**Background**

We make compact electric pool cleaners for private pools up to 8 x 4 m. We need their tracked drive chassis with its motor block: the part that carries the cleaner over the pool floor, turns the brush and drives the suction propeller. It comes complete with a floating supply cable and is also sold as one spare. Top shell, filter, propeller, tracks and brush sleeve exist already.

**Goals**

- Travel at 0.18 m/s or more, pushing 15 N while the brush takes 0.3 N m.
- Keep all four wheels driving ahead if a track comes off.
- Change heading on the floor at 15 degrees a second or more.
- Turn the propeller at 2,800 rpm against 0.16 N m.
- Notice when it is stuck or out of the water.
- Carry 4.9 kg when lifted out: the rest of the cleaner and a full 3 litre filter.
- Owners often haul the cleaner out by its cable, which must stand this.

**Constraints**

- 50,000 a year.
- At most 370 mm long, 320 mm wide and 185 mm high; at most 4 kg; all without the cable.
- Supply: poolside box, 30 V DC, 100 W. Floating cable of at least 12 m.
- IP68 at 4 m depth, in two-hour cycles. Chlorinated water, sand, sun, surroundings up to 55 °C.
- Tracks: run on 90 mm wheels with 36 mm treads, 245 mm between axles; their inner teeth need a groove 12.5 mm wide between smooth rims.
- Filter: inlet over a floor opening of 170 x 29 mm.
- Propeller: vertical, on the centre line; 6 mm bore with a flat, held by an M3 screw.
- Brush sleeve: on the front wheels' axis line, between the wheels; 58 mm bore, 176 mm long, six keyways for keys up to 3.2 mm wide and 2.5 mm high.

---

**What the brief asks of the drive**

Loaded and out of the water, the cleaner weighs 3.6 + 4.9 = 8.5 kg, or 83 N. I let one wheel take all of it. At 4 m the water presses with 39 kPa. The supply gives 100 / 30 = 3.3 A for everything.

A push of 15 N at a 45 mm wheel radius is 0.68 N m; the brush brings it to 0.98 N m. If all of that passed through eight wet gear meshes at 96 % each (0.72 in all), the drive would have to give 1.36 N m.

**1. A sealed block in an open frame**

The dry room could be part of the frame, but a leak would then scrap the whole chassis. I make a separate block of housing and base, leak-test it and raise it from below between the frame walls, behind the filter opening. The frame stays a simple wet part: 3.5 mm walls, a 2.8 mm deck and the opening of 170 x 29 mm.

**2. One traction motor, steering by reversing**

Two motors, one a side, would steer directly. Each motor with its gearbox takes about 103 mm across, so two in line need 206 mm. The dry room is 162 mm wide there, and 194 mm even at the brief's width limit. They would also need a second shaft seal.

One motor therefore drives the right rear wheel. Gears take the drive to the right front wheel, whose axle crosses the machine and turns the brush. At the axle's left end a sprung 4 mm pawl drives the left front wheel ahead only. A second pawl, in the fixed left rear axle, stops the left wheels from running back. In reverse the chassis swings about its left side. Each wheel's pawl track has two teeth, so it backs up to half a wheel turn, 141 mm, before the swing starts.

**3. Three idlers a side**

A single idler between the wheels would be 168 mm across and reach 39 mm below the pool floor. Three idlers keep the wheels turning the same way and stay inside the track. With module 1.75, 44 teeth on the wheels and 32 on the idlers, the centres are 66.6 and 56.2 mm. The middle idler drops 6 mm, and the train closes at 245 mm.

The track's groove lies between two rims, which no straight mould pull can free. Each wheel is therefore a hub and a screwed-on outer rim. The idlers go in before the rims, and the side plates then shut them in.

Wheel hubs and idlers are plain-bearing acetal with 0.15 to 0.2 mm of play, so that sand passes.

**4. The traction gearbox**

- Motor: 0.03 N m at 3,600 rpm, 11 W.
- Reduction: 32/12 x 32/14 x 32/14 x 30/14 = 29.9, then 45/17 inside the wheel: 79 to 1.
- Result: 45.6 rpm, or 0.21 m/s. After losses I rate it at 1.5 N m, with 2.3 N m at the current limit.
- Gear materials run steel, acetal, nylon, acetal, steel, so no mesh in the box pairs like with like.
- The last acetal pinion carries 0.869 N m / 15 mm = 58 N at peak. Over 7 mm of face, module 1 and a form factor of 0.33, that is 25 MPa before seal and mesh losses are added, still to be set against warm acetal's fatigue limit.
- The stainless output shaft runs in two bronze bushes and leaves through an 8 x 16 x 7 mm twin-lip seal.

**5. The propeller on the motor's own shaft**

A separate propeller shaft would need a coupling and bearings of its own above the motor, and the height limit leaves only 21 mm for them. The pump motor's 8 mm shaft therefore runs up through a lip seal and ends in the 6 mm seat. The motor gives 0.18 N m at 2,800 rpm, 53 W. It is wound for 27 V: with a tenth of the voltage lost on the way, a winding for the full 30 V would turn at only about 2,800 x 0.9 = 2,520 rpm. Its aluminium bell sits in a brass ring in the housing's turret. The ring centres the motor, holds the seal and leads heat into the water.

**6. Keeping 4 m of water out**

The base has about 0.021 m² of floor, so the water presses on it with about 800 N. This closes the seam. A 2.5 mm EPDM cord in a 1.9 mm groove is squeezed by 24 %. Nine screws stand outside it; two at the rear stand inside it, each with its own O-ring. Floor ribs stiffen the 3 mm floor. The pump motor hangs 3 mm above it, the traction motor only 2 mm above a hollowed rib.

**7. Cable and control**

The 6 mm cord lies in a 13 mm foam jacket, which displaces 133 g of water per metre. Eleven turns of about 1.18 m and the lead give nearly 14 m. A PVC grommet is moulded onto the cord and sealed by an O-ring. A clip behind the housing wall takes the pull. Three ties hold the cable to the left frame wall.

With its 15 W of losses the pump takes 68 W / 27 V = 2.52 A, and the traction motor is limited to 0.74 A; with the board that is 3.27 A. The pump starts first, on a ramp. Current shunts are to show a stall or a dry pump, and a tilt switch a wall or beach; the drawn board is still bare but for its sockets. Inside, the leads end in keyed plugs.

**How each family is made**

At 50,000 a year, moulds pay for the plastic parts.

- Frame, housing, base, side plates, wheel rims, strip covers: moulded ASA, for sun and chlorine. Walls carry draft; slides form the frame's outer sides and the housing's ends.
- Hubs, idlers, drive pinion, first and third cluster gears, wet bushes, clip: moulded acetal. The middle cluster gear: moulded nylon.
- Gear carrier and cover: moulded glass-filled PBT, to hold the gear centres.
- Roller halves, roller centre, wheel caps: moulded PP.
- Motor pinion and output gear: sintered steel, straight along the pressing axis.
- Axles and output shaft: turned 316; the shaft's journals are ground.
- Pawls: headed 316 wire, with coiled springs.
- Seal ring: turned brass, with seal seat and motor bore cut in one pass.
- Control board: two-layer FR4.
- Bought: motors, seals, O-rings, bronze bushes, gear pins, spring pins, screws, connectors, cord, cable ties, cable plug.

**Order of assembly**

1. Build the gearbox on its carrier: inner bush, motor, pinion, pins, gears, cover.
2. Fit brass ring, pump motor and its seal in the housing.
3. Lay in the gearbox. With the output shaft in, the housing's saddle and the outer bush line it up before its foot is tightened; then press in the seal.
4. Fit cord, clip, board and plugs; screw on the base and test for leaks.
5. Press stub axles and front bushes into the frame; fit the strip covers.
6. Raise the block in from below, add the shaft bush and screw it fast; pin on the drive pinion.
7. Push the front axle through the roller; fit pins and pawls.
8. Fit hubs, idlers, rims, caps and side plates, then tie the cable and fit its plug.

For service, two screws free a side plate; a snapped cap and three screws free a wheel rim. The sealed block is not meant to be opened.

**Check against the brief**

- Size: met, 336 x 288 x 164 mm of 370 x 320 x 185. Mass: met, 3.6 kg of 4 by estimate.
- Speed: to be tested under the full push. It is 0.21 m/s on bare wheels at 30 V; a tenth lost to the cable's voltage drop would leave 0.19.
- Push with brush: to be tested. The drive needs 1.36 N m and has 1.5, but I estimate that the chassis weighs only 4 N under water, so the grip must come from the propeller's thrust.
- Four driven wheels: met, running ahead.
- Turning: 0.21 m/s over 248 mm between treads is about 50 degrees a second without slip. Scrubbing may halve it; to be tested.
- Propeller: to be tested. The motor gives 0.18 N m at 2,800 rpm on 27 V, which leaves 0.02 N m for seal friction. The cord's 0.75 mm² cores have 0.026 ohm a metre, so 28 m there and back take 28 x 0.026 x 3.27 A = 2.4 V. That leaves 27.6 V, with 0.6 V to spare for plugs, board and warm copper.
- Supply: to be tested. 3.27 A of 3.33 leaves only 2 %, and a pump loaded above its rating would use that up, so the controller then cuts its duty and the propeller slows. Stall and dry sensing: not in the model yet; add shunts and controller, then test the thresholds.
- Payload: to be tested on the deck and where the machine is lifted. With all 83 N on one wheel's outer edge, an axle sees 132 MPa at its pawl hole.
- Cable: length met, nearly 14 m against 12. Floating and hauling out to be tested.
- 4 m depth: to be tested in two-hour cycles. I estimate that the floor rises 1.6 mm at 48 kPa, a fifth over the rated pressure. That still leaves 0.4 mm at the traction motor, which the test must confirm.
- 55 °C: to be tested. I expect the pump motor to run about 25 K over the water.
- Chlorine, sand and sun: to be tested. Chlorine attacks acetal and draws zinc from brass, so wet gears and seal ring may need other materials.
- Interfaces for track, filter, propeller and brush: met, with 90 mm wheels, 36 mm treads, 12.5 mm grooves and 245 mm between axles; a 170 x 29 mm opening; a flatted 6 mm seat with M3 thread; a 58 mm core with six 3.2 x 2.5 mm keys.
- Volume: the chosen processes suit it; cycle times, cavities and cost are still to be worked out.

Weak spots that stay open:

- It always turns the same way, which twists the cable. The owner must unplug it and lay it out straight after each cycle. A rotating joint would cure it; the buyer has yet to say whether the chore will do.
- With half the peak torque a pawl takes 1.15 N m / 11.5 mm = 100 N, 7.5 mm out from the axle, which gives about 119 MPa in its 4 mm shank. If the right wheels lose grip it can see twice that, 238 MPa, and annealed 316 yields at about 205. It needs hard-drawn wire or a thicker shank, then a stall test.
- The wet gears run acetal on acetal, slowly and with sand about, and will wear. A life must be agreed with the buyer, and a run in sand made, before their materials are fixed.

design.py (build123d, millimetres) builds the pieces and their assembly, and ends with product, the parts list, where each made piece names the folder of its shop programs. Its other words: bodies: what moves as one, the first standing still; joins: how the copies of a body hold; joints: a tree, each at 0 in the pose drawn; couples: gears, screws, belts and cables; followers: pushed along until they touch; rolls: how it runs on the floor; springs: their two ends; cables: drawn only; order: each copy with the way it comes from, and how far; show: about six seconds of the product at work; along: threaded on before the wire is fixed; pushed: stays until it is moved on; in_place: wound, tied or threaded where it sits; carries: the load of its use; yearly: how many are made in a year; spec: the ratings, loads, sizes and flows of such a product; drives: what moves each axis; tools: tool points with their payload; tolerances: datums, sizes and fits that matter, by piece. Part 1 of 3:

FILE: design.py
"""Drive chassis of a compact tracked pool cleaner: frame, sealed motor block, two gear trains and the floating cable.

x runs across the chassis, y along it with the motor block at +y, z up from the pool floor.
"""
import functools
from math import acos, atan2, cos, degrees, dist, hypot, pi, radians, sin, sqrt, tan

from build123d import *


WALL = 2.8
DRAFT = 0.6
LEAD_IN = 0.5
PLAY = 0.2                                  # wet plain bearings let sand through
BORE_LAND = 4
SIDES = (-1, 1)                             # left, right
LARGE_PILOT, LARGE_CLEAR, LARGE_BOSS = 3.2, 4.4, 8      # 4 x 12 thread-forming screws
SMALL_PILOT, SMALL_CLEAR, SMALL_BOSS = 2.3, 3.3, 6.4    # 2.9 mm thread-forming screws
SHAFT_D = 8
PIN_D, PIN_LENGTH, PIN_SLOT = 3, 14, 3.3    # ISO 8752 spring pins in drilled holes, and the slots that they drive
SEAT_D, SEAL_WIDTH = 16, 7                  # 8 x 16 x 7 lip seals
KEY_WIDTH, KEY_LENGTH = 9, 3                # keeps a bush from turning

# Wheels and side gears
AXLE_Z, HALF_BASE = 45, 122.5
WHEEL_R, WHEEL_X = 45, 106
DRUM_WIDTH, BAND_WIDTH, RIM_WIDTH = 13, 12.5, 10.5
WHEEL_WEB, DRUM_WEB = 3, 2.2
BAND_BORE_R = 33.5
SLEEVE_D, SLEEVE_FROM, SLEEVE_TO, SLEEVE_PLAY = 15, 17.5, 31, 0.15
RIM_SCREW_R, RIM_SCREW_ANGLES, RIM_BOSS = 22, (60, 180, 300), 6
PEG_R, PEG_D = 17.5, 3.4                    # hubs and idlers are gated on a peg
CAP_R, CAP_THICK, CAP_DISH_R, CAP_DISH, CAP_HOLE_D = 43, 1.8, 20, 2.3, 12
CAP_SKIRT, CAP_BEAD, RIM_BORE_R = 7, 0.5, 42.3
SIDE_MODULE, SIDE_BACKLASH = 1.75, 0.3
WHEEL_TEETH, IDLER_TEETH = 44, 32
RING_TEETH, PINION_TEETH, FINE_FACE, RING_RECESS_D = 45, 17, 8, 84      # ring gear in the drum
IDLER_X, IDLER_FACE, IDLER_HUB, JOURNAL_D = 125.3, 10, 11.8, 10
IDLER_NECK_D, IDLER_NECK = 14.6, 9          # the hub runs on into the thrust tube, so that the idler stands square
IDLER_Y, IDLER_DROP = 55.9, 6
IDLERS = [(IDLER_Y, AXLE_Z), (0, AXLE_Z - IDLER_DROP), (-IDLER_Y, AXLE_Z)]
REAR, FRONT = (HALF_BASE, AXLE_Z), (-HALF_BASE, AXLE_Z)
RIM_X = WHEEL_X + DRUM_WIDTH + BAND_WIDTH
AXLE_END = WHEEL_X + SLEEVE_TO + 0.3
AXLE_THREAD, AXLE_THREAD_DEPTH, AXLE_DRILL_DEPTH = 4, 6.5, 8
STUB_FROM, STUB_KNURL = 101, (2, 13)

# Steering. The motor drives the right wheels and the front axle. A pawl slides across the axle's left end, and a second
# across the left stub axle; a spring holds each out against the two-toothed snail of its hub. Running ahead, the first drives the left wheels
# and the second rides over. Running back, the first rides over and the second holds the left wheels, so the chassis swings about them,
# always the same way and for as long as the motor is reversed.
PAWL_D, PAWL_LENGTH, PAWL_HOLE, PAWL_STROKE = 4, 18, 4.1, 3
PAWL_X, PAWL_HEAD_D, PAWL_HEAD, PAWL_CROWN_R = 119.7, 5.2, 3.3, 7
SPRING_D, SPRING_WIRE, SPRING_COILS, SPRING_FREE = 5, 0.35, 4, 7.2
SNAIL_FROM, SNAIL_R, SNAIL_WALL, SNAIL_TOOTH, SNAIL_LEAD_IN = 10.5, 13.4, 2.2, 3.2, 0.8
THRUST_X = WHEEL_X + SNAIL_FROM - 0.3
PAWL_REACH = SNAIL_R - 0.05
SPRING_FITTED = PAWL_REACH - PAWL_HEAD - SHAFT_D / 2

# Frame
FRAME_IN, FRAME_OUT = 98, 101.5
DISC_R, DISC_RIM = 44, 3.5
WALL_LINE = [(-140, 5), (140, 5), (140, 80), (114, 87), (104, 97.5, 3), (70, 97.5, 12), (42, 87, 30), (-62, 87, 40), (-102, 104, 10), (-128, 104, 60), (-158.5, 98, 4), (-166.2, 49)]
WALL_LUGS = [(71, 102, 97.4), (-124, -104, 103.8)]      # the top shell clips on these
FLOOR_Z, FLOOR_FRONT, FLOOR_REAR = 8, -66, 21
LIP_Y, LIP_Z = 23, 41
TUNNEL_R, TUNNEL_END = 53.5, 75             # round the front axle, up to this angle
VISOR_STEP_Y, VISOR_Z, VISOR_KNEE_Y, VISOR_SLOPE = -111, 101.5, -118, 8.5
VISOR_NOSE_Y, VISOR_CORNER_Y, VISOR_RIM = -166.5, -157, 2
VISOR_RIB_PITCH, VISOR_RIB_FROM, VISOR_RIB_TO = 42, -124, (-162, -160, -155)
COLLAR_PITCH, COLLAR_Y, COLLAR_D, COLLAR_Z = 75, -95, 15, 96
MOUTH_WIDTH, MOUTH_LENGTH, MOUTH_Y = 170, 29, -40.5
DRAIN_D, DRAIN_Y = 5, -60
FLOOR_PAD_X, FLOOR_PAD_D = -28, 7
POSTS, POST_D, POST_END, POST_WING = [(-33, 73.5), (33, 73.5)], 10, 137, 12
GUARD_Y, GUARD_Z, GUARD_NOTCH = 88, 11.7, 17            # shelf under the idlers; the track's teeth pass below it
JOURNAL_END, THRUST_TUBE_D = 134, 21
STRIP_Y, STRIP_WIDTH, STRIP_FROM, STRIP_TO, STRIP_Z, STRIP_HEIGHT, STRIP_WALL = -1.5, 26, 6, 95, 25, 8, 2.2
STRIP_SCREWS, STRIP_HOLE_X, STRIP_STEP_X, STRIP_STEP = (13, 88), 27, 18.5, 1
STRIP_PANEL, STRIP_BLOCK, STRIP_BLOCK_Y = (39, 64, 15), (7, 5), 8

# Side plates
PLATE_X, PLATE_EDGE, PLATE_CROWN, PLATE_WALL = 131.5, 8.5, 4, 2.5
PLATE_TIP, PLATE_WAIST, PLATE_TOP, PLATE_BOTTOM, PLATE_GAP = (99, 88), (76, 82), 86.5, 9, 1.5
FACET_AT, FACET_ANGLE, FACET_FADE = (77, 10.2), 22, 1.5         # the bevel along the top edge: where it starts, its slope, and how it runs out toward the waist

# Motor housing
SEAM_Z, FLANGE, HOUSING_X = 42, 3, 95
HOUSING_FRONT, HOUSING_REAR, ROOF_Z, BROW_Z, ROOF_KNEE_Y = 37, 166.5, 87.5, 74, 92
SHOULDER_R = (42, 30)                       # the rear curve at the ends and in the middle
LEDGE_Z, LEDGE_ARC = 73.5, ((-80, 53), (0, 40.5), (80, 53))
RIB_PITCH, RIB_HEIGHT, RIB_R = 40.5, 1.3, 2
BULGE_Z, BULGE_FOOT_Z, BULGE_END_Y, FOOT_BLEND = 97, 70, 135, 5
BULGE_TOP = [(110, 101), (80, 101), (72, 98.5), (69.5, 92), (69.5, 80), (72, 73), (80, 70), (110, 70)]
BULGE_FOOT = [(110, 160), (68, 158), (41, 141), (32, 110), (41, 72), (60, 43), (80, 22), (110, 20)]
BULKHEAD_X, BULKHEAD_Y, ROOM_CORNER = 81, 73, 6         # the dry room narrows behind the cable entry
PUMP_Y = 84
TURRET = [(46, 73), (36, 99, 2), (30.5, 99, 1), (28, 116), (27.2, 116.6), (27, 122, 1), (25.8, 122), (25.6, 128, 1), (24.4, 128), (24, 138, 3)]
TURRET_ROOM = [(43.6, 66), (43, 73), (34, 96.2, 1), (28, 96.2, 2), (25.2, 115), (23, 124), (21.4, 135.2, 1)]
HEX_FLATS, HEX_Z = 34, 146
RING_D, RING_FLANGE_D, RING_FLANGE, RING_LENGTH, RING_BORE_D = 20, 23.6, 2, 18, 14
RING_GROOVE_D, RING_GROOVE_Z, RING_GROOVE_WIDTH, RING_KNURL, RING_PRESS = 17.6, 1.3, 2, (7, 14), 0.08
GASKET_CORD, GROOVE_WIDTH, GROOVE_DEPTH, LAND = 2.5, 3.3, 1.9, 4.8
BASE_Z, BASE_WALL, BASE_REAR_R, EAR = 5, 3, 34, 3.5
MOTOR_RIB_X, MOTOR_RIB_GAP = 32, 2          # floor ribs beside the pump motor, hollowed round the traction motor
FRONT_SCREW_Y, FRONT_FLANGE_Y, FRONT_BOSS_Z = 31.5, 26.5, 56
FRONT_SCREWS = [(x, FRONT_SCREW_Y) for x in (-84, -46, 0, 46, 84)]
FRONT_GUSSETS = (-65, -23, 23, 65)
END_SCREWS = [(side * 90.8, y) for side in SIDES for y in (88, 160)]
REAR_SCREWS = [(side * 27, 156) for side in SIDES]      # inside the gasket, each with an O-ring of its own
REAR_BOSS_Z, REAR_BOSS_D, REAR_WELL_D, REAR_RING, REAR_RING_SEAT = 60, 9.6, 6.2, (4, 2), (8.4, 1.5)
END_BOSS_D, END_BOSS, END_CUP_FLOOR, END_RELIEF = 7.4, 6.5, 2.5, 0.15   # they dowel the base to the housing, and leave the seam to close first
BLOCK_SCREWS = [(99, 68), (124, 74)]        # through the frame walls, behind the rear wheels

# Cable
CABLE_D, CORD_D, CORE_D = 13, 6, 2
ENTRY_X, ENTRY_Z, ENTRY_Y, ENTRY_COLLAR = -85, 64, 38, (14.6, 3)
ENTRY_D, ENTRY_SEAT_D, ENTRY_RING, ENTRY_GLAND, ENTRY_PAD_Y = 11, 13.1, (10.5, 1.5), (39.5, 41.6), 44    # the O-ring lies between these two y
TIE_X, TIE_WIDTH, TIE_THICK, TIE_BITE = -85.5, 3.6, 1.2, 0.4
TIES = [(24, ENTRY_Z), (-18, 66), (-61, 76)]
CLIP_NECK_D, CLIP_WIDTH, CLIP_THICK, CLIP_BARB, CORD_END_Y = 8, 12, 3, 0.4, 56
COIL_CENTRE, COIL_START, COIL_TIE, COIL_CROSS = (370, -24), 243, 2, 10
COIL_OUTER = [215, 214, 211, 228, 247, 243, 232, 240, 250, 240, 230, 232, 238, 220, 204, 209]
COIL_INNER = [150, 145, 141, 136, 139, 142, 145, 151, 157, 151, 146, 144, 144, 147, 152, 153]
COIL_TURNS = [1, 0.68, 0.34, 0, 0.17, 0.51, 0.84, 0.62, 0.1, 0.4, 0.85, 1]     # from the inner edge, 0, to the outer, 1
LEAD = [(-88, -82, 93), (-81, -101, 107), (-61, -112, 112), (-37, -117, 112), (-7, -121, 112), (48, -126, 111), (86, -132, 111), (113, -143, 107), (127, -160, 93),
        (131, -180, 68), (136, -209, 34), (151, -235, 13), (178, -248, 7), (215, -248, 7), (257, -237, 7)]
SLEEVE = [(291, -231, 19), (311, -238, 14), (333, -245, 12)]
PLUG_AT, PLUG_TURN, PLUG_R = (364, -251), -2.5, 13.5

# Pump motor; its own shaft carries the propeller
NOSE_D, NOSE_Z, SHAFT_TOP_Z, NOSE_THREAD = 6, 154, 164, (3, 8)
NOSE_FLAT, NOSE_CONE = 0.5, 3               # the cone leads the seal's lips on
PUMP_FACE_Z, PUMP_FLANGE, PUMP_SCREW_R, PUMP_EAR_HOLE = 82, 3, 33.5, 4.6
PUMP_CAN_D, PUMP_CAN_Z, PUMP_BELL_D, PUMP_BELL_Z, PUMP_SPIGOT = 57, (14, 95), (46, 40), 127.5, (13.96, 12)

# Traction gearbox
BOX_MODULE, BOX_BACKLASH, BOX_SHIFT = 1, 0.15, 0.3
WARM_BACKLASH = 0.15                        # off the clusters' large wheels, as acetal and nylon grow when warm and damp
MOTOR_TEETH, LARGE_TEETH, SMALL_TEETH, OUTPUT_TEETH = 12, 32, 14, 30
OUTPUT_ANGLE, MOTOR_AT = 30, (131.5, 30)
CARRIER_X, CARRIER_THICK, COVER_X, FIRST_GEAR_X, LARGE_FACE = 37, 2.5, 73, 42, 6
GEAR_PIN_D, GEAR_PIN_LENGTH, GEAR_PIN_X, SOCKET_PLAY, SOCKET_FLOOR = 5, 24, (38.4, 44.5, 52.5), 0.1, 1.5
OUTPUT_FACE, OUTPUT_RECESS, OUTPUT_FLAT = 7.5, (10.4, 1.2), 3.2
RUN_FIT, SHAFT_COLLAR_D, SHAFT_END_D, SHAFT_CONE = 0.04, 10, 7, (101.3, 103.3)          # the lip seal passes the thin end and its cross hole without touching
INNER_BUSH, INNER_BUSH_X = (6, 9, 6), 48                                                # sintered bronze: bore, outside, length
OUTER_BUSH, OUTER_BUSH_FLANGE, OUTER_BUSH_X = (8, 11, 12), (14, 1.5), 75.5
STUB_BOSS_D, STUB_BOSS, REST_D, COVER_HUB_D, COVER_HUB_X = 13.4, 3.5, 9.8, 15.6, 80.1
PILLARS = [(87, 33), (151, 33), (104, 77)]
GEARBOX_LINE = [(79, 26, 7), (123, 12, 10), (142, 13, 10), (158, 28, 9), (155, 64, 10), (108, 83, 7), (98, 83, 6), (79, 60, 8)]
FOOT_Z, FOOT_SCREWS = 59, [(47, 58), (47, 73)]
MOTOR_D, MOTOR_LENGTH, MOTOR_PILOT_D, MOTOR_SCREW_PITCH, MOTOR_SHAFT_D, MOTOR_SCREW_TURN = 36, 57, 13, 25, 3.17, 80
AXLE_FLANGE_D, SHAFT_FLANGE_D, BUSH_FLANGE, BUSH_LENGTH, TONGUE_THICK = 32, 20, 2, 6.8, 2.6
PINION_X, PINION_HUB, PINION_LUG, PINION_PIN_X, OUTPUT_END = 103.8, 3.7, 4.5, 117.5, 121.5

# Brush roller
ROLLER_R, ROLLER_LENGTH, ROLLER_WALL, ROLLER_PIN_X, ROLLER_HUB, ROLLER_GAP = 29, 87, 2.5, 93.5, 8, 1.2

# Control board
BOARD_AT, BOARD_Z, BOARD_SIZE, BOARD_THICK, BOARD_CORNER = (-55, 99), 64, (48, 74), 1.6, 3
BOARD_HOLES = [(x, y) for x in (-19.5, 19.5) for y in (-32.5, 32.5)]
CONNECTORS = {"supply": ((4, -30), 3, 3.96), "pump": ((-13, -8), 2, 3.96), "traction": ((-4, 31), 2, 2.5)}      # place, poles, pitch
JST = {3.96: {"ends": 3.9, "front": -4.8, "back": 3.7, "floor": 3.2, "wall": 9.4, "mated": 16.5, "post": 1.14, "hole": 1.7},    # VH
       2.5: {"ends": 4.9, "front": -3.4, "back": 2.35, "floor": 2, "wall": 7, "mated": 9.8, "post": 0.64, "hole": 1}}            # XH
POST_TAIL = 3.4


def polar(centre, radius, angle):
    return centre[0] + radius * cos(radians(angle)), centre[1] + radius * sin(radians(angle))


def bearing_to(a, b):
    return degrees(atan2(b[1] - a[1], b[0] - a[0]))


def between(a, to_a, b, to_b):
    """The centre that lies at given distances from a and b, left of the line from a to b."""
    span = dist(a, b)
    return polar(a, to_a, bearing_to(a, b) + degrees(acos((to_a**2 + span**2 - to_b**2) / (2 * to_a * span))))


def centres(module, teeth_a, teeth_b):
    return module * (teeth_a + teeth_b) / 2


OUTPUT_AT = polar(REAR, centres(SIDE_MODULE, RING_TEETH, -PINION_TEETH), OUTPUT_ANGLE)
CLUSTER_SPAN = centres(BOX_MODULE, SMALL_TEETH, LARGE_TEETH)
FIRST_AT = polar(MOTOR_AT, centres(BOX_MODULE, MOTOR_TEETH, LARGE_TEETH), 170)
SECOND_AT = polar(FIRST_AT, CLUSTER_SPAN, 115)
CLUSTERS = [FIRST_AT, SECOND_AT, between(SECOND_AT, CLUSTER_SPAN, OUTPUT_AT, centres(BOX_MODULE, SMALL_TEETH, OUTPUT_TEETH))]
CLUSTER_X = [FIRST_GEAR_X + k * FINE_FACE for k in range(3)]
OUTPUT_GEAR_X = COVER_X - FINE_FACE
PUMP_SCREWS = [polar((0, PUMP_Y), PUMP_SCREW_R, a) for a in (45, 135, 225, 315)]
BOARD_SCREWS = [(BOARD_AT[0] - x, BOARD_AT[1] + y) for x, y in BOARD_HOLES]
RING_Z = HEX_Z + RING_FLANGE - RING_LENGTH
SEAT_DEPTH = SEAL_WIDTH + 1
SEAL_X = OUTER_BUSH_X + OUTER_BUSH[2]
OUTPUT_WEB = (OUTPUT_GEAR_X + OUTPUT_RECESS[1], OUTPUT_GEAR_X + OUTPUT_FACE - OUTPUT_RECESS[1])
SHAFT_START, SHAFT_COLLAR = INNER_BUSH_X - LEAD_IN, (OUTPUT_WEB[1] + 0.2, OUTER_BUSH_X - 0.3)
BLOCK_HOLES = {-1: [*BLOCK_SCREWS, OUTPUT_AT], 1: BLOCK_SCREWS}         # on the right the shaft's bush is the third point
WHEEL_PIN_X = WHEEL_X + SLEEVE_FROM + 2
SLOPE = tan(radians(DRAFT))


# ---------------------------------------------------------------- sketches and small features

def outline(points):
    """A face through corners (u, v) or (u, v, radius)."""
    ends = []
    for before, here, after in zip(points[-1:] + points[:-1], points, points[1:] + points[:1]):
        corner = Vector(*here[:2])
        if len(here) < 3:
            ends.append([corner])
            continue
        a, b = ((Vector(*p[:2]) - corner).normalized() for p in (before, after))
        half = acos(a.dot(b)) / 2
        leg = here[2] / tan(half)
        ends.append([corner + a * leg, corner + (a + b).normalized() * (here[2] / sin(half) - here[2]), corner + b * leg])
    edges = []
    for here, after in zip(ends, ends[1:] + ends[:1]):
        if len(here) == 3:
            edges.append(Edge.make_three_point_arc(*here))
        if (after[0] - here[-1]).length > 1e-6:
            edges.append(Edge.make_line(here[-1], after[0]))
    face = Face(Wire(edges))
    return face if face.normal_at().Z > 0 else -face


def turned(profile, at=(0, 0, 0)):
    """A round body from its (radius, height) profile."""
    return Solid.revolve(Plane.XZ * outline(profile), 360, Axis.Z).moved(Location(at))


def drafted(face, plane, depth, draft=DRAFT):
    """A prism that narrows away from its plane."""
    return Solid.extrude_taper(plane * face, plane.z_dir * depth, draft) if draft else Solid.extrude(plane * face, plane.z_dir * depth)


def peg(at, way, d, length, draft=DRAFT):
    """A boss or a cored hole that narrows along its way."""
    plane = Plane(at, z_dir=way)
    return Solid.make_cone(d / 2, d / 2 - length * tan(radians(draft)), length, plane) if draft else Solid.make_cylinder(d / 2, length, plane)


def rib(start, end, way, height, thick, trim=(0, 0)):
    """A drafted rib on the root line from start to end; trim shortens its tip at either end."""
    run, up = Vector(end) - Vector(start), Vector(way).normalized()
    side, lean = run.normalized().cross(up), height * SLOPE
    plane = Plane(Vector(start) - side * thick / 2, x_dir=run.normalized(), z_dir=side)
    return Solid.make_wedge(run.length, height, thick, max(trim[0], lean), lean, run.length - max(trim[1], lean), thick - lean, plane)


def pilot(at, way, d, depth):
    """A cored screw hole with its lead-in."""
    return peg(at, way, d + 0.1, depth).fuse(peg(at, way, d + 1.1, 0.7, 45))


def shaft_hole(d, start, end, land=BORE_LAND):
    """A moulded bore along z: a land in the middle, where the core pins meet, and draft toward both ends."""
    middle, waist = (start + end) / 2, d / 2
    mouth = waist + ((end - start - land) / 2 - LEAD_IN) * SLOPE
    return turned([(0, start), (mouth + LEAD_IN, start), (mouth, start + LEAD_IN), (waist, middle - land / 2), (waist, middle + land / 2), (mouth, end - LEAD_IN), (mouth + LEAD_IN, end), (0, end)])


def lies_on(edge, body):
    return body.shell().distance_to(edge @ 0.5) < 0.01


def side_plane(x, side=1):
    return Plane((side * x, 0, 0), x_dir=(0, side, 0), z_dir=(side, 0, 0))


def both_sides(shapes):
    return [*shapes, *(s.mirror(Plane.YZ) for s in shapes)]


def gear(module, teeth, backlash, shift=0.0, tip=1.0, root=1.25, shrink=0.0):
    """A 20 degree involute spur gear, one tooth on +x; shrink takes the draft off all round."""
    pitch, pressure = module * teeth / 2, radians(20)
    base = pitch * cos(pressure)
    outer, inner = pitch + module * (tip + shift) - shrink, pitch - module * (root - shift) - shrink
    thick = module * (pi / 2 + 2 * shift * tan(pressure)) - backlash / 2 - 2 * shrink

    def half(radius):
        roll = acos(min(base / radius, 1))
        return degrees(thick / (2 * pitch) + tan(pressure) - pressure - tan(roll) + roll)

    low, edges = max(base, inner + 0.2 * module), []
    flank = [low, (low + outer) / 2, outer]
    for k in range(teeth):
        turn = k * 360 / teeth
        up, down = ([polar((0, 0), r, turn + way * half(r)) for r in flank] for way in (-1, 1))
        foot = half(low) + degrees(0.1 * module / inner)
        feet = [polar((0, 0), inner, a) for a in (turn - foot, turn + foot, turn + 360 / teeth - foot)]
        edges += [Edge.make_line(feet[0], up[0]), Edge.make_three_point_arc(*up), Edge.make_line(up[2], down[2]),
                  Edge.make_three_point_arc(*down[::-1]), Edge.make_line(down[0], feet[1]), Edge.make_line(feet[1], feet[2])]
    return Face(Wire(edges))


# ---------------------------------------------------------------- frame

def visor_z(y):
    return VISOR_Z - (VISOR_KNEE_Y - y) * tan(radians(VISOR_SLOPE))


def deck_line(under):
    """Visor, brush tunnel, floor and rear lip from front to back, so far under their upper face."""
    radius, top = TUNNEL_R - under, VISOR_Z - under
    crest = polar(FRONT, radius, TUNNEL_END)
    bend = (3 + TUNNEL_END) / 2, (TUNNEL_END - 3) / 2
    return [(-175, visor_z(-175) - under), (VISOR_KNEE_Y, top, 40), (VISOR_STEP_Y - under * 0.7, top, 3.3 - under), (*crest, 0.8 + under),
            (*polar(FRONT, radius / cos(radians(bend[1])), bend[0]), radius * 0.9), (FLOOR_FRONT - under, FLOOR_Z + WALL - under, 2 + under),
            (FLOOR_REAR + under, FLOOR_Z + WALL - under, 1.5 + under), (LIP_Y + under, LIP_Z)]


def under_deck(reach=250):
    """All that lies under the middle of the deck, and behind its lip."""
    middle = deck_line(WALL / 2)
    line = [(-reach, middle[0][1]), *middle, (LIP_Y + WALL + 1, LIP_Z), (LIP_Y + 18, reach), (reach, reach), (reach, -reach), (-reach, -reach)]
    return drafted(outline(line), side_plane(-reach), 2 * reach, 0)


def frame_rooms():
    """The rooms between the side walls over and under the deck; each widens away from it."""
    wedges = []
    for way in (1, -1):
        half = [(FRAME_IN + way * SLOPE * (z - AXLE_Z), z) for z in (-40, 140)]
        wedges.append(drafted(outline(half + [(-x, z) for x, z in half[::-1]]), Plane.XZ.offset(-200), 400, 0))
    return [wedges[0] - under_deck(), wedges[1] & under_deck()]


def wall_holes(side):
    """The openings in one side wall: block screws, front bush with its keyway; on the left cable ties, on the right the rear bush and the slot for its shaft."""
    inward, x = (-side, 0, 0), side * FRAME_OUT
    holes = [peg((x, *at), inward, LARGE_CLEAR + 0.1, 5) for at in BLOCK_HOLES[side]]
    holes.append(peg((side * (THRUST_X - BUSH_FLANGE), *FRONT), inward, SEAT_D, 21, 0))
    holes.append(rib((side * (THRUST_X - BUSH_FLANGE), *FRONT), (side * (THRUST_X - BUSH_FLANGE), *polar(FRONT, 18, 270)), inward, KEY_LENGTH + 0.4, KEY_WIDTH + 0.3))
    if side < 0:
        holes += [rib((x, y - TIE_WIDTH / 2 - 0.4, z + way * ((CABLE_D + TIE_THICK) / 2 - TIE_BITE)), (x, y + TIE_WIDTH / 2 + 0.4, z + way * ((CABLE_D + TIE_THICK) / 2 - TIE_BITE)), inward, 5, TIE_THICK + 0.8)
                  for y, z in TIES for way in (-1, 1)]
    else:
        holes += [peg((x, *OUTPUT_AT), inward, SEAT_D + 0.2, 5), rib((x + 5, *OUTPUT_AT), (x + 5, OUTPUT_AT[0], -2), inward, 10, KEY_WIDTH + 0.4)]
    return holes


def disc_rim(at, way):
    """Stands behind a wheel, and closes its drum to a narrow gap."""
    return peg(at, way, 2 * DISC_R - 0.4, DISC_RIM, 1) - peg(Vector(at) + Vector(way) * DISC_RIM, -Vector(way), 2 * DISC_R - 5, DISC_RIM, 1)


def journal_d(x):
    """An idler's journal tapers with the mould's draft."""
    return JOURNAL_D + 0.4 - 2 * SLOPE * (x - FRAME_OUT)


@functools.cache
def make_frame():
    out, inward, up = (1, 0, 0), (-1, 0, 0), (0, 0, 1)
    floor = FLOOR_Z + WALL
    with BuildPart() as wall:
        with BuildSketch() as plate:
            add(outline(WALL_LINE))
            with Locations(REAR, FRONT):
                Circle(DISC_R)
        add(drafted(plate.face(), side_plane(FRAME_IN - 1.5), FRAME_OUT - FRAME_IN + 1.5))
        # rims behind the wheels, and the lugs for the top shell
        add([disc_rim((FRAME_OUT, *at), out) for at in (REAR, FRONT)])
        add([rib((FRAME_OUT, y0, z - 1.3), (FRAME_OUT, y1, z - 1.3), out, 3, 2.4) for y0, y1, z in WALL_LUGS])
        # idler journals, webbed to their thrust tubes
        thrust = IDLER_X - IDLER_HUB / 2 - 0.3 - FRAME_OUT
        add([peg((FRAME_OUT, *at), out, THRUST_TUBE_D, thrust) for at in IDLERS])
        add([peg((FRAME_OUT + thrust, *at), inward, THRUST_TUBE_D - 4.2, thrust) for at in IDLERS], mode=Mode.SUBTRACT)
        add([peg((FRAME_OUT, *at), out, journal_d(FRAME_OUT), JOURNAL_END - FRAME_OUT) for at in IDLERS])
        add([rib((FRAME_OUT, *polar(at, 4, a)), (FRAME_OUT, *polar(at, 9.4, a)), out, thrust - IDLER_NECK, 2) for at in IDLERS for a in (90, 210, 330)])
        add([peg((JOURNAL_END, *at), inward, LARGE_PILOT + 0.2, JOURNAL_END - FRAME_OUT) for at in IDLERS], mode=Mode.SUBTRACT)
        # winged posts for the side plate, and the shelf under the idlers
        add([peg((FRAME_OUT, *at), out, POST_D + 0.7, POST_END - FRAME_OUT) for at in POSTS])
        wing = PLATE_X - 0.5 - FRAME_OUT
        add([rib((FRAME_OUT, y - POST_WING, z), (FRAME_OUT, y + POST_WING, z), out, wing, 2.2, (4, 4)) for y, z in POSTS])
        add([rib((FRAME_OUT, y, z - 14), (FRAME_OUT, y, z), out, wing, 2, (11, 0)) for y, z in POSTS])
        add(rib((FRAME_OUT, -GUARD_Y, GUARD_Z), (FRAME_OUT, GUARD_Y, GUARD_Z), out, PLATE_X - 0.3 - FRAME_OUT, 2.6))
        add(rib((PLATE_X, -GUARD_NOTCH, GUARD_Z), (PLATE_X, GUARD_NOTCH, GUARD_Z), inward, BAND_WIDTH, 4), mode=Mode.SUBTRACT)
        add([peg((POST_END, *at), inward, POST_D - 3.8, POST_END - FRAME_OUT) for at in POSTS], mode=Mode.SUBTRACT)
        # boss for the stub axle, whose webs take the wheel's thrust, and the tube for the front bush
        for at, d, end, root, tip, turns in ((REAR, 15, THRUST_X, 17.8, 16, range(90, 360, 60)), (FRONT, SEAT_D + 5.6, THRUST_X - BUSH_FLANGE, 28, 15, range(0, 360, 90))):
            add(peg((FRAME_OUT, *at), out, d, end - FRAME_OUT))
            add([rib((FRAME_OUT, *polar(at, d / 2 - 1.5, a)), (FRAME_OUT, *polar(at, root, a)), out, end - FRAME_OUT, 2, (0, root - tip)) for a in turns])
        add(peg((THRUST_X, *REAR), inward, SHAFT_D - 0.05, THRUST_X - STUB_FROM, 0), mode=Mode.SUBTRACT)
    with BuildPart() as frame:
        add(both_sides([wall.part]))
        add(frame_rooms(), mode=Mode.SUBTRACT)
        with BuildPart():
            half = FRAME_IN + 1
            add(drafted(outline(deck_line(0) + deck_line(WALL)[::-1]), side_plane(-half), 2 * half, 0))
            # the visor's bowed front edge and its raised rim
            bow = VISOR_CORNER_Y - VISOR_NOSE_Y
            radius = (half**2 + bow**2) / (2 * bow)
            centre = (0, VISOR_NOSE_Y + radius, 85)
            with BuildPart():
                add(drafted(outline([(y, visor_z(y) + h) for y, h in ((-175, -1), (-150, -1), (-150, VISOR_RIM), (-175, VISOR_RIM))]), side_plane(-half), 2 * half, 0))
                add(peg((*centre[:2], 105), (0, 0, -1), 2 * radius - 4.4, 20, 2), mode=Mode.SUBTRACT)
            add(Solid.make_box(2 * half + 2, 30, 20, Plane((-half - 1, -180, 85))) - peg(centre, up, 2 * radius, 20, 0), mode=Mode.SUBTRACT)
            for k in range(-2, 3):
                tip = VISOR_RIB_TO[abs(k)]
                a, b = (Vector(k * VISOR_RIB_PITCH, y, visor_z(y) - 0.55) for y in (VISOR_RIB_FROM, tip))
                spindle = Face(Wire([Edge.make_three_point_arc(a, (a + b) / 2 + Vector(1.9, 0, 0), b), Edge.make_line(b, a)]))
                add(Solid.revolve(spindle, 360, Axis(a, b - a)))
            # three collared screw bosses for the top shell, on the tunnel
            with BuildPart():
                for x in (-COLLAR_PITCH, 0, COLLAR_PITCH):
                    add(turned([(COLLAR_D / 2 + 0.2, 80), (COLLAR_D / 2, COLLAR_Z, 0.8), (COLLAR_D / 2 - 1.8, COLLAR_Z, 0.8), (COLLAR_D / 2 - 2, 80)], (x, COLLAR_Y, 0)))
                    add(peg((x, COLLAR_Y, 80), up, SMALL_BOSS + 0.3, COLLAR_Z - 80.5))
                add(peg((-half, *FRONT), out, 2 * TUNNEL_R - WALL, 2 * half, 0), mode=Mode.SUBTRACT)
            add([pilot((x, COLLAR_Y, COLLAR_Z - 0.5), (0, 0, -1), SMALL_PILOT, 11) for x in (-COLLAR_PITCH, 0, COLLAR_PITCH)], mode=Mode.SUBTRACT)
            # cross beam under the strip covers
            seat = STRIP_Z - STRIP_WALL
            for y in (STRIP_Y - STRIP_WIDTH / 2 + 1.1, STRIP_Y + STRIP_WIDTH / 2 - 1.1):
                add(rib((-half, y, floor), (half, y, floor), up, STRIP_Z - STRIP_HEIGHT - floor - 0.3, 2))
            add(rib((0, STRIP_Y - STRIP_WIDTH / 2 - 6, floor), (0, FLOOR_REAR + 1, floor), up, 9, 2, (6, 0)))
            bosses = [(side * x, STRIP_Y, seat - (STRIP_STEP if x < STRIP_STEP_X else 0)) for side in SIDES for x in STRIP_SCREWS] + [(0, 9, seat), (0, 2, seat)]
            add([peg((x, y, floor), up, SMALL_BOSS + 0.2, z - floor) for x, y, z in bosses])
            add([pilot(at, (0, 0, -1), SMALL_PILOT, at[2] - floor) for at in bosses], mode=Mode.SUBTRACT)
            # suction mouth and drains, and the round pad beside the front one
            add(peg((FLOOR_PAD_X, DRAIN_Y, floor), up, FLOOR_PAD_D, 0.5, 10))
            with BuildSketch(Plane.XY.offset(FLOOR_Z)):
                with Locations((0, MOUTH_Y)):
                    RectangleRounded(MOUTH_WIDTH, MOUTH_LENGTH, 4)
                with Locations((0, DRAIN_Y)):
                    Circle(DRAIN_D / 2)
                with Locations(*[(side * STRIP_HOLE_X, STRIP_Y) for side in SIDES]):
                    RectangleRounded(16, 10, 4)
            extrude(amount=WALL, mode=Mode.SUBTRACT)
        add(wall_holes(-1) + wall_holes(1), mode=Mode.SUBTRACT)
    return frame.part


def strip_cover(side):
    """One half of the cover over the cross beam; the left one has a ribbed panel."""
    middle, length = side * (STRIP_FROM + STRIP_TO) / 2, STRIP_TO - STRIP_FROM
    with BuildPart() as cover:
        for inset, mode in ((0, Mode.ADD), (STRIP_WALL, Mode.SUBTRACT)):
            with BuildPart(mode=mode):
                with BuildSketch():
                    with Locations((middle, 0)):
                        RectangleRounded(length - 2 * inset, STRIP_WIDTH - 2 * inset, 3 - inset)
                extrude(amount=STRIP_HEIGHT - inset, taper=1)
                with Locations((0, 0, STRIP_HEIGHT - inset)):
                    Box(2 * (STRIP_STEP_X + inset), 40, 2 * STRIP_STEP, mode=Mode.SUBTRACT)
        with BuildSketch(Plane.XY.offset(STRIP_HEIGHT)):
            if side < 0:
                near, far, width = STRIP_PANEL
                with Locations(*[(-(near + far) / 2, way * width / 2) for way in SIDES]):
                    Rectangle(far - near + 9, 1.2)
                with Locations((-near, 0), (-far, 0)):
                    Rectangle(1.2, width)
            with Locations(*[(side * x, way * (STRIP_WIDTH / 2 - 3)) for x in (STRIP_STEP_X + 4, STRIP_TO - 18) for way in SIDES]):
                Rectangle(4, 3)
        extrude(amount=0.6)
        # a block on either side of each screw
        for x in STRIP_SCREWS:
            with BuildSketch(Plane.XY.offset(STRIP_HEIGHT - (STRIP_STEP if x < STRIP_STEP_X else 0))):
                with Locations(*[(side * x, way * STRIP_BLOCK_Y) for way in SIDES]):
                    RectangleRounded(*STRIP_BLOCK, 0.8)
            extrude(amount=0.6, taper=5)
        with Locations(*[(side * x, 0, STRIP_HEIGHT) for x in STRIP_SCREWS]):
            Hole(SMALL_CLEAR / 2, STRIP_HEIGHT - 1)
        with Locations((side * STRIP_HOLE_X, 0, STRIP_HEIGHT)):
            Hole(DRAIN_D / 2, STRIP_HEIGHT - 1)
    return cover.part


def make_left_strip_cover():
    return strip_cover(-1)


def make_right_strip_cover():
    return strip_cover(1)


def plate_body(inset):
    """The side plate's tray, open at z = 0, in y and z of the chassis."""
    side = [(PLATE_TIP[0] - 10, PLATE_BOTTOM + inset), (PLATE_TIP[0], 45), (PLATE_TIP[0], PLATE_TIP[1] - inset), (PLATE_WAIST[0], PLATE_WAIST[1] - inset, 60)]
    half = (PLATE_TOP - PLATE_BOTTOM) / 2
    crown = (half**2 + PLATE_CROWN**2) / (2 * PLATE_CROWN)
    with BuildPart() as tray:
        with BuildSketch(mode=Mode.PRIVATE) as plan:
            add(outline(side + [(0, PLATE_TOP - inset, 800)] + [(-p[0], *p[1:]) for p in side[::-1]]))
            with Locations(REAR, FRONT):
                Circle(WHEEL_R + PLATE_GAP + inset, mode=Mode.SUBTRACT)
            if inset:
                for z, width in ((PLATE_TOP, 20), (PLATE_BOTTOM, 27)):
                    with Locations(*[(way * PLATE_TIP[0], z) for way in SIDES]):
                        Rectangle(width, 40, mode=Mode.SUBTRACT)
        add(drafted(plan.face(), Plane.XY, PLATE_EDGE + PLATE_CROWN + 1, 1))
        add(peg((-110, PLATE_BOTTOM + half, PLATE_EDGE + PLATE_CROWN - crown), (1, 0, 0), 2 * (crown - inset), 220, 0), mode=Mode.INTERSECT)
        with BuildSketch(Plane((0, *FACET_AT), x_dir=(1, 0, 0), z_dir=(0, -cos(radians(FACET_ANGLE)), sin(radians(FACET_ANGLE))))):
            with BuildLine():
                ends = [(way * PLATE_WAIST[0], FACET_FADE - inset) for way in SIDES]
                ThreePointArc(ends[0], (0, -inset), ends[1])
                Polyline(ends[1], (ends[1][0], 6), (ends[0][0], 6), ends[0])
            make_face()
        extrude(amount=12, both=True, mode=Mode.SUBTRACT)
    return tray.part


def plate_wells():
    """Wells for the heads of the two screws that go into the outer journals."""
    top = PLATE_EDGE + PLATE_CROWN + 1
    return [peg((*at, top), (0, 0, -1), 9, top - (JOURNAL_END - PLATE_X) - PLATE_WALL, 1) for at in IDLERS[::2]]


@functools.cache
def make_side_plate():
    top, down = PLATE_EDGE + PLATE_CROWN, (0, 0, -1)
    seat = JOURNAL_END - PLATE_X
    with BuildPart() as plate:
        add(plate_body(0))
        with BuildPart(mode=Mode.SUBTRACT):
            add(plate_body(PLATE_WALL))
            # sockets for journals and posts, and ribs between them
            add([peg((*at, top), down, JOURNAL_D + 4.6, top) for at in IDLERS], mode=Mode.SUBTRACT)
            add([peg((*at, top), down, POST_D + 4, top - 1.5) for at in POSTS], mode=Mode.SUBTRACT)
            add([rib((*a, top), (*b, top), down, top - 4, 1.5) for a, b in zip(IDLERS, IDLERS[1:])], mode=Mode.SUBTRACT)
            add([peg((*at, 0), (0, 0, 1), JOURNAL_D + 0.1, top if at == IDLERS[1] else seat) & plate_body(PLATE_WALL) for at in IDLERS])
            add([peg((*at, 0), (0, 0, 1), POST_D + 0.6, top) & plate_body(PLATE_WALL) for at in POSTS])
        add(plate_wells(), mode=Mode.SUBTRACT)
        with Locations(*[(*at, top) for at in IDLERS[::2]]):
            Hole(LARGE_CLEAR / 2)
    return plate.part


# ---------------------------------------------------------------- wheels and side gears

def hub_pilots():
    return [pilot((*polar((0, 0), RIM_SCREW_R, a), DRUM_WIDTH + BAND_WIDTH), (0, 0, -1), SMALL_PILOT, WHEEL_WEB + RIM_BOSS) for a in RIM_SCREW_ANGLES]


def snail(wall=0, tooth=0):
    """The pawl's pocket: two ramps, each of which pushes the pawl in over half a turn and ends in a tooth."""
    centre, flank = PAWL_STROKE / 2, PAWL_HEAD_D / 2 + 0.05 + tooth
    ramp = SNAIL_R - centre + wall
    chord, edges = sqrt(ramp**2 - flank**2), []
    for way in SIDES:
        deep, high = (way * (centre + chord), -way * flank), (way * (centre - chord), way * flank)
        edges += [Edge.make_three_point_arc(deep, (way * centre, way * ramp), high), Edge.make_line(high, (-deep[0], -deep[1]))]
    return Face(Wire(edges))


def make_pawl():
    """Headed pin, crowned where it rides on the ramp; z = 0 is the spring's seat under the head."""
    shank, head, tail = PAWL_D / 2, PAWL_HEAD_D / 2, PAWL_HEAD - PAWL_LENGTH
    edge = PAWL_HEAD - PAWL_CROWN_R + sqrt(PAWL_CROWN_R**2 - head**2)
    with BuildPart() as pawl:
        add(turned([(0, tail), (shank, tail, 0.4), (shank, 0, 0.2), (head, 0), (head, edge), (0, edge)]))
        with BuildSketch(Plane.XZ):
            with BuildLine():
                Polyline((0, PAWL_HEAD), (0, edge), (head, edge))
                RadiusArc((head, edge), (0, PAWL_HEAD), -PAWL_CROWN_R)
            make_face()
        revolve()
    return pawl.part


def make_pawl_spring():
    """Lies round the pawl's shank, between the axle and the head."""
    with BuildPart() as spring:
        with BuildSketch():
            Circle(SPRING_D / 2)
            Circle(SPRING_D / 2 - SPRING_WIRE, mode=Mode.SUBTRACT)
        extrude(amount=SPRING_FITTED)
    return spring.part


def make_wheel_hub():
    """Inner rim with the ring gear inside it, toothed band, snail and bearing sleeve, the same for all four wheels; z = 0 is the face toward the frame."""
    face, shoulder, recess = DRUM_WIDTH + BAND_WIDTH, DRUM_WIDTH - DRUM_WEB, 2
    web, down = face - WHEEL_WEB, (0, 0, -1)
    with BuildPart() as hub:
        add(turned([(0, 0), (WHEEL_R - 0.6, 0, 0.8), (WHEEL_R, DRUM_WIDTH, 0.8), (0, DRUM_WIDTH)]))
        add(drafted(gear(SIDE_MODULE, WHEEL_TEETH, SIDE_BACKLASH, shrink=-0.06), Plane.XY.offset(DRUM_WIDTH), BAND_WIDTH, 0.55))
        ring = gear(SIDE_MODULE, RING_TEETH, -SIDE_BACKLASH, tip=1.2, root=0.75, shrink=-0.04)
        add(drafted(ring, Plane.XY.offset(recess), shoulder - recess, 0.55), mode=Mode.SUBTRACT)
        add(peg((0, 0, 0), (0, 0, 1), RING_RECESS_D, recess, 2), mode=Mode.SUBTRACT)
        add(peg((0, 0, shoulder), (0, 0, 1), 2 * BAND_BORE_R, web - shoulder), mode=Mode.SUBTRACT)
        add(drafted(snail(SNAIL_WALL, SNAIL_TOOTH), Plane.XY.offset(SNAIL_FROM), web - SNAIL_FROM, -DRAFT))
        add(drafted(snail(), Plane.XY.offset(SNAIL_FROM), web - SNAIL_FROM), mode=Mode.SUBTRACT)
        # the chamfer presses the pawl in as the hub goes on
        add(drafted(snail(SNAIL_LEAD_IN, SNAIL_LEAD_IN), Plane.XY.offset(SNAIL_FROM), SNAIL_LEAD_IN + 0.4, 45), mode=Mode.SUBTRACT)
        add(turned([(0, SLEEVE_FROM), (SLEEVE_D / 2 - 0.2, SLEEVE_FROM), (SLEEVE_D / 2, face), (SLEEVE_D / 2 - 0.05, SLEEVE_TO - LEAD_IN), (SLEEVE_D / 2 - LEAD_IN, SLEEVE_TO), (0, SLEEVE_TO)]))
        add([rib((*polar((0, 0), 6, a), web), (*polar((0, 0), BAND_BORE_R + 1, a), web), down, 4.5, 1.6) for a in range(0, 360, 60)])
        add([peg((*polar((0, 0), RIM_SCREW_R, a), web), down, SMALL_BOSS, RIM_BOSS) for a in RIM_SCREW_ANGLES])
        add(hub_pilots(), mode=Mode.SUBTRACT)
        # the peg clocks the rim
        add(peg((0, PEG_R, face), (0, 0, 1), PEG_D, SLEEVE_TO - face, 1))
        add(shaft_hole(SHAFT_D + SLEEVE_PLAY, SLEEVE_FROM, SLEEVE_TO, SLEEVE_TO - SLEEVE_FROM - 3), mode=Mode.SUBTRACT)
        # slot for the axle's cross pin
        add(rib((-8, 0, SLEEVE_FROM), (8, 0, SLEEVE_FROM), (0, 0, 1), 4, PIN_SLOT), mode=Mode.SUBTRACT)
    return hub.part


def make_wheel_rim():
    """Outer rim; a bead inside it holds the cap, and slopes on both sides so that it strips off its core."""
    bead = RIM_WIDTH - 3
    with BuildPart() as rim:
        add(turned([(SLEEVE_D / 2 + 0.1, 0), (WHEEL_R - 0.2, 0, 0.8), (WHEEL_R, RIM_WIDTH, 1), (RIM_BORE_R + 0.1, RIM_WIDTH), (RIM_BORE_R - CAP_BEAD, bead + 1.1), (RIM_BORE_R - CAP_BEAD, bead + 0.6),
                    (RIM_BORE_R, bead), (RIM_BORE_R - 0.1, WHEEL_WEB, 1), (SLEEVE_D / 2 + 0.1, WHEEL_WEB)]))
        with Locations(*[(*polar((0, 0), RIM_SCREW_R, a), WHEEL_WEB) for a in RIM_SCREW_ANGLES]):
            Hole(SMALL_CLEAR / 2)
        with Locations((0, PEG_R, WHEEL_WEB)):
            Hole((PEG_D + PLAY) / 2)
    return rim.part


def make_wheel_cap():
    """Dished cap; z = 0 lies on the rim's edge, and the beaded skirt snaps in behind it."""
    skirt, hole = RIM_BORE_R - CAP_BEAD - 0.02, CAP_HOLE_D / 2
    with BuildPart() as cap:
        add(turned([(hole, -CAP_DISH), (hole, CAP_THICK - CAP_DISH), (hole + 3, CAP_THICK - CAP_DISH), (CAP_DISH_R - 1, CAP_THICK - 1), (CAP_DISH_R, CAP_THICK), (CAP_R, CAP_THICK, 1.2), (CAP_R, 0),
                    (skirt, 0), (skirt, -3), (skirt + CAP_BEAD, -3), (skirt + CAP_BEAD, -3.8), (skirt - 0.4, -CAP_SKIRT), (skirt - 1.3, -CAP_SKIRT), (skirt - 1.4, 0),
                    (CAP_DISH_R + 0.8, 0), (CAP_DISH_R - 0.2, -1), (hole + 3, -CAP_DISH)]))
    return cap.part


def idler_bore():
    """It tapers with its journal."""
    start, end = -IDLER_HUB / 2 - IDLER_NECK, IDLER_HUB / 2
    wide, narrow = ((journal_d(IDLER_X + z) + PLAY) / 2 for z in (start + LEAD_IN, end))
    return turned([(0, start), (wide + LEAD_IN, start), (wide, start + LEAD_IN), (narrow, end), (0, end)])


def make_idler():
    """Spur gear with a ribbed web; its neck points to the frame."""
    teeth, rim = gear(SIDE_MODULE, IDLER_TEETH, SIDE_BACKLASH), SIDE_MODULE * (IDLER_TEETH / 2 - 1.25) - 2.6
    hub, web = JOURNAL_D / 2 + 3, 1.25
    with BuildPart() as idler:
        add(drafted(teeth, Plane.XY, IDLER_FACE / 2))
        add(peg((0, 0, IDLER_FACE / 2), (0, 0, -1), 2 * rim, IDLER_FACE / 2 - web, 2), mode=Mode.SUBTRACT)
        add(peg((0, 0, 0), (0, 0, 1), 2 * hub, IDLER_HUB / 2, 1))
        add([rib((*polar((0, 0), hub - 1, a), web), (*polar((0, 0), rim + 1, a), web), (0, 0, 1), 2.8, 1.5) for a in range(0, 360, 60)])
        mirror(about=Plane.XY)
        add(peg((0, 0, -IDLER_HUB / 2), (0, 0, -1), IDLER_NECK_D, IDLER_NECK))
        add(idler_bore(), mode=Mode.SUBTRACT)
        add(peg((0, PEG_R, web), (0, 0, 1), PEG_D, IDLER_HUB / 2 - web, 1))
    return idler.part


# ---------------------------------------------------------------- motor housing

def roof(inset):
    """The housing's crowned skin from end to end, or the room so far inside it."""
    sections = []
    for x, shoulder in ((-HOUSING_X, SHOULDER_R[0]), (0, SHOULDER_R[1]), (HOUSING_X, SHOULDER_R[0])):
        front, rear, low = HOUSING_FRONT + inset, HOUSING_REAR - inset, SEAM_Z - inset
        line = [(front, low), (front + 0.6, BROW_Z - inset * 0.8), (ROOF_KNEE_Y, ROOF_Z - inset, 150), (rear - 0.8, ROOF_Z - inset, shoulder - inset), (rear, low)]
        sections.append((side_plane(x) * outline(line)).outer_wire())
    return Solid.make_loft(sections)


def bulge(inset):
    """The right bulge, which makes room for the gearbox; the left one takes the cable."""
    sections = []
    for points, z in ((BULGE_FOOT, BULGE_FOOT_Z), (BULGE_TOP, BULGE_Z)):
        row = [Vector(x, y, z - inset * 1.15) for x, y in points]
        sections.append(Wire([Edge.make_spline(row, parameters=[0, 2, 3, 4, 5, 6, 7, 9]), Edge.make_line(row[-1], row[0])]))
    body = Solid.make_loft(sections, ruled=True)
    return body.fillet(6 - inset, [body.edges().group_by(Axis.Z)[-1].sort_by(SortBy.LENGTH)[-1]])


def ledge(inset):
    """What is cut from the roof's front edge to seat the filter."""
    arc = [(x, y + inset) for x, y in LEDGE_ARC]
    plan = Face(Wire([Edge.make_three_point_arc(*arc), *Wire.make_polygon([arc[2], (arc[2][0], 20), (arc[0][0], 20), arc[0]], close=False).edges()]))
    return Solid.extrude(Plane.XY.offset(LEDGE_Z - inset) * plan, (0, 4, 20))


def room_plan(grow):
    """The dry room at the seam, grown all round; the gasket follows it."""
    front, rear, wide = HOUSING_FRONT + WALL - grow, HOUSING_REAR - WALL + grow, HOUSING_X - WALL + grow
    step = (HOUSING_X - WALL - BULKHEAD_X) / 2
    half = [(wide, front, ROOM_CORNER + grow), (wide, BULKHEAD_Y + grow, step + grow), (BULKHEAD_X + grow, BULKHEAD_Y + grow, step - grow), (BULKHEAD_X + grow, rear, ROOM_CORNER + grow)]
    return outline(half + [(-x, y, r) for x, y, r in half[::-1]])


def flange_plan():
    half = [(HOUSING_X - WALL + LAND, FRONT_FLANGE_Y, 8), (HOUSING_X - WALL + LAND, HOUSING_REAR - WALL + LAND, 3)]
    return outline(half + [(-x, y, r) for x, y, r in half[::-1]])

def niche():
    """The wet pocket in the right end of the housing, under roof and bulge."""
    floor, front, rear = SEAM_Z + FLANGE, BULKHEAD_Y + WALL, HOUSING_REAR - WALL + 0.1
    line = [(front, floor, 1), (rear, floor), (rear - 0.7, ROOF_Z - 2.7, 38.5), (121, ROOF_Z - 2.7), (100.5, BULGE_Z - 2.6, 5), (front, BULGE_Z - 2.6, 1)]
    return drafted(outline([(-p[0], *p[1:]) for p in line]), side_plane(-HOUSING_X, -1), HOUSING_X - BULKHEAD_X - WALL)


def wall_face(z):
    """Where the frame wall's inner face lies beside the motor block."""
    return FRAME_IN - SLOPE * (z - AXLE_Z)


def shaft_bore():
    """The seats of bronze bush, lip seal and shaft bush, all made by one core pin."""
    end, tight, step = wall_face(OUTPUT_AT[1]) - 0.5, (OUTER_BUSH[1] - 0.08) / 2, SEAL_X - OUTER_BUSH_FLANGE[1]
    line = [(0, BULKHEAD_X - 2), (tight, BULKHEAD_X - 2), (tight, step - 0.4), (tight + 0.4, step), (SEAT_D / 2, step), (SEAT_D / 2, end - 0.8), (SEAT_D / 2 + LEAD_IN, end), (0, end)]
    return turned(line).moved(Plane((0, *OUTPUT_AT), z_dir=(1, 0, 0)).location)


ENTRY_PLACE = Plane((ENTRY_X, 0, ENTRY_Z), x_dir=(0, 0, 1), z_dir=(0, 1, 0)).location


def entry_hole():
    """Spot face for the grommet's collar, seat of its O-ring with a lead-in, and the bore for its stem."""
    face, seat, stem = ENTRY_COLLAR[0] / 2 + 0.2, ENTRY_SEAT_D / 2, ENTRY_D / 2
    line = [(0, HOUSING_FRONT - 1), (face, HOUSING_FRONT - 1), (face, ENTRY_Y), (seat + 0.4, ENTRY_Y), (seat, ENTRY_Y + 1), (seat, ENTRY_GLAND[1]), (stem, ENTRY_GLAND[1]), (stem, ENTRY_PAD_Y + 0.2), (0, ENTRY_PAD_Y + 0.2)]
    return turned(line).moved(ENTRY_PLACE)


def entry_pad():
    """Squares the room's corner behind the cable entry, for the cord clip to bear on."""
    inboard, low = ENTRY_X + ENTRY_SEAT_D / 2 + 1.5, ENTRY_SEAT_D / 2 + 2
    face = ENTRY_PAD_Y - low * SLOPE
    return drafted(outline([(-HOUSING_X, HOUSING_FRONT), (inboard, HOUSING_FRONT), (inboard, face, 1), (-HOUSING_X, face)]), Plane.XY.offset(ENTRY_Z - low), BULGE_Z - ENTRY_Z, -DRAFT)


def saddle():
    """Hangs from the roof, and takes the gear carrier's stub in line with the shaft's bore."""
    x, (y, z) = CARRIER_X - 1.5, OUTPUT_AT
    web = rib((x, y - STUB_BOSS_D / 2 - 3, ROOF_Z), (x, y + STUB_BOSS_D / 2 + 3, ROOF_Z), (0, 0, -1), ROOF_Z - z - 1, 2.5)
    return web - peg((x - 2, y, z), (1, 0, 0), STUB_BOSS_D + 0.05, 4, 0)


@functools.cache
def dry_room():
    """The inside of the motor housing, before its bosses."""
    with BuildPart() as room:
        add(roof(WALL))
        add(turned([(0, TURRET_ROOM[0][1]), *TURRET_ROOM, (0, TURRET_ROOM[-1][1])], (0, PUMP_Y, 0)))
        add(ledge(WALL), mode=Mode.SUBTRACT)
        add(both_sides([bulge(WALL).split(Plane.XZ.offset(-BULGE_END_Y))]))
        with BuildSketch(Plane((0, PUMP_Y, TURRET_ROOM[-1][1]))):
            RegularPolygon(HEX_FLATS / 2 - 2.3, 6, major_radius=False)
        extrude(amount=HEX_Z - WALL - TURRET_ROOM[-1][1], taper=2)
        add(drafted(room_plan(-0.1), Plane.XY.offset(SEAM_Z - 2), 110, 1.1), mode=Mode.INTERSECT)
    return room.part


@functools.cache
def make_motor_housing():
    up, down, out = (0, 0, 1), (0, 0, -1), (1, 0, 0)
    deck, bulkhead = SEAM_Z + FLANGE, BULKHEAD_X + WALL
    shell, turret, bulges = roof(0), turned([(0, TURRET[0][1]), *TURRET, (0, TURRET[-1][1])], (0, PUMP_Y, 0)), both_sides([bulge(0)])
    with BuildPart() as housing:
        add([shell, turret])
        add(ledge(0), mode=Mode.SUBTRACT)
        with BuildPart():
            add(bulges)
            add(drafted(outline([(HOUSING_FRONT + 0.5, BULGE_FOOT_Z - 1), (BULGE_END_Y, BULGE_FOOT_Z - 1), (BULGE_END_Y, 100), (HOUSING_FRONT + 1.1, 100)]), side_plane(-HOUSING_X), 2 * HOUSING_X, 0), mode=Mode.INTERSECT)
        # turret and bulges blend into the roof
        on_roof = [edge for edge in housing.edges() if (edge @ 0.5).Z > LEDGE_Z + 1 and lies_on(edge, shell)]
        fillet([edge for edge in on_roof if any(lies_on(edge, body) for body in (turret, *bulges))], FOOT_BLEND)
        with BuildSketch(Plane((0, PUMP_Y, TURRET[-1][1]))) as nut:
            RegularPolygon(HEX_FLATS / 2, 6, major_radius=False)
            fillet(nut.vertices(), 2)
        extrude(amount=HEX_Z - TURRET[-1][1], taper=2)
        # five ribs over the rear curve, fading out at both ends
        for k in range(-2, 3):
            x = k * RIB_PITCH
            shoulder = SHOULDER_R[1] + (SHOULDER_R[0] - SHOULDER_R[1]) * (x / HOUSING_X) ** 2
            centre = (HOUSING_REAR - 0.8 - shoulder, ROOF_Z - shoulder)
            path = Edge.make_three_point_arc(*[(x, *polar(centre, shoulder - RIB_R + h, a)) for a, h in ((7, -0.3), (48, RIB_HEIGHT), (93, -0.3))])
            sweep(Face(Wire.make_circle(RIB_R, Plane(path @ 0, z_dir=path % 0))), path)
        add(both_sides([niche()]), mode=Mode.SUBTRACT)
        add(drafted(flange_plan(), Plane.XY.offset(SEAM_Z), FLANGE, 1))
        add([turned([(0, deck), (LARGE_BOSS / 2 + 0.2, deck), (LARGE_BOSS / 2, FRONT_BOSS_Z, 2.5), (0, FRONT_BOSS_Z)], (x, y, 0)) for x, y in FRONT_SCREWS])
        add([rib((x, y + 2, deck), (x, HOUSING_FRONT + 1.5, deck), up, FRONT_BOSS_Z - deck - 3, 2.2) for x, y in FRONT_SCREWS])
        add([rib((x, FRONT_FLANGE_Y + 2, deck), (x, HOUSING_FRONT + 1.5, deck), up, FRONT_BOSS_Z - deck - 2, 1.8, (9, 0)) for x in FRONT_GUSSETS])
        # in the niches the seal boss and the bosses for the frame's screws, under them those for the base
        add(peg((bulkhead, *OUTPUT_AT), out, SEAT_D + 5.4, wall_face(OUTPUT_AT[1]) - 0.5 - bulkhead))
        add([peg((side * bulkhead, y, z), (side, 0, 0), LARGE_BOSS + 0.3, wall_face(z + 4) - bulkhead) for side in SIDES for y, z in BLOCK_HOLES[side]])
        add([peg((x, y, SEAM_Z), down, END_BOSS_D, END_BOSS - END_RELIEF) for x, y in END_SCREWS])
        with BuildPart(mode=Mode.SUBTRACT):
            add(dry_room())
            # hanging from the roof: seat of the brass ring, bosses for pump motor, gearbox, board and base, entry pad and saddle
            add(peg((0, PUMP_Y, HEX_Z), down, RING_D + 4.8, HEX_Z - RING_Z + 1), mode=Mode.SUBTRACT)
            for spots, seat, d in ((PUMP_SCREWS, PUMP_FACE_Z, LARGE_BOSS), (FOOT_SCREWS, FOOT_Z + FLANGE, LARGE_BOSS), (BOARD_SCREWS, BOARD_Z, SMALL_BOSS), (REAR_SCREWS, REAR_BOSS_Z, REAR_BOSS_D)):
                add([peg((x, y, seat), up, d, BULGE_Z - seat, -DRAFT) for x, y in spots], mode=Mode.SUBTRACT)
            add([rib((x, y, BULGE_Z), (x, HOUSING_REAR, BULGE_Z), down, BULGE_Z - REAR_BOSS_Z - 0.5, 2.4) for x, y in REAR_SCREWS], mode=Mode.SUBTRACT)
            add([entry_pad(), saddle()], mode=Mode.SUBTRACT)
            add([rib((x, y, BULGE_Z), (x * 1.3, PUMP_Y + (y - PUMP_Y) * 1.3, BULGE_Z), down, BULGE_Z - PUMP_FACE_Z - 1, 2) for x, y in PUMP_SCREWS], mode=Mode.SUBTRACT)
        add(housing_pilots() + end_holes(-1) + end_holes(1) + [ring_bore(), entry_hole()], mode=Mode.SUBTRACT)
    return housing.part
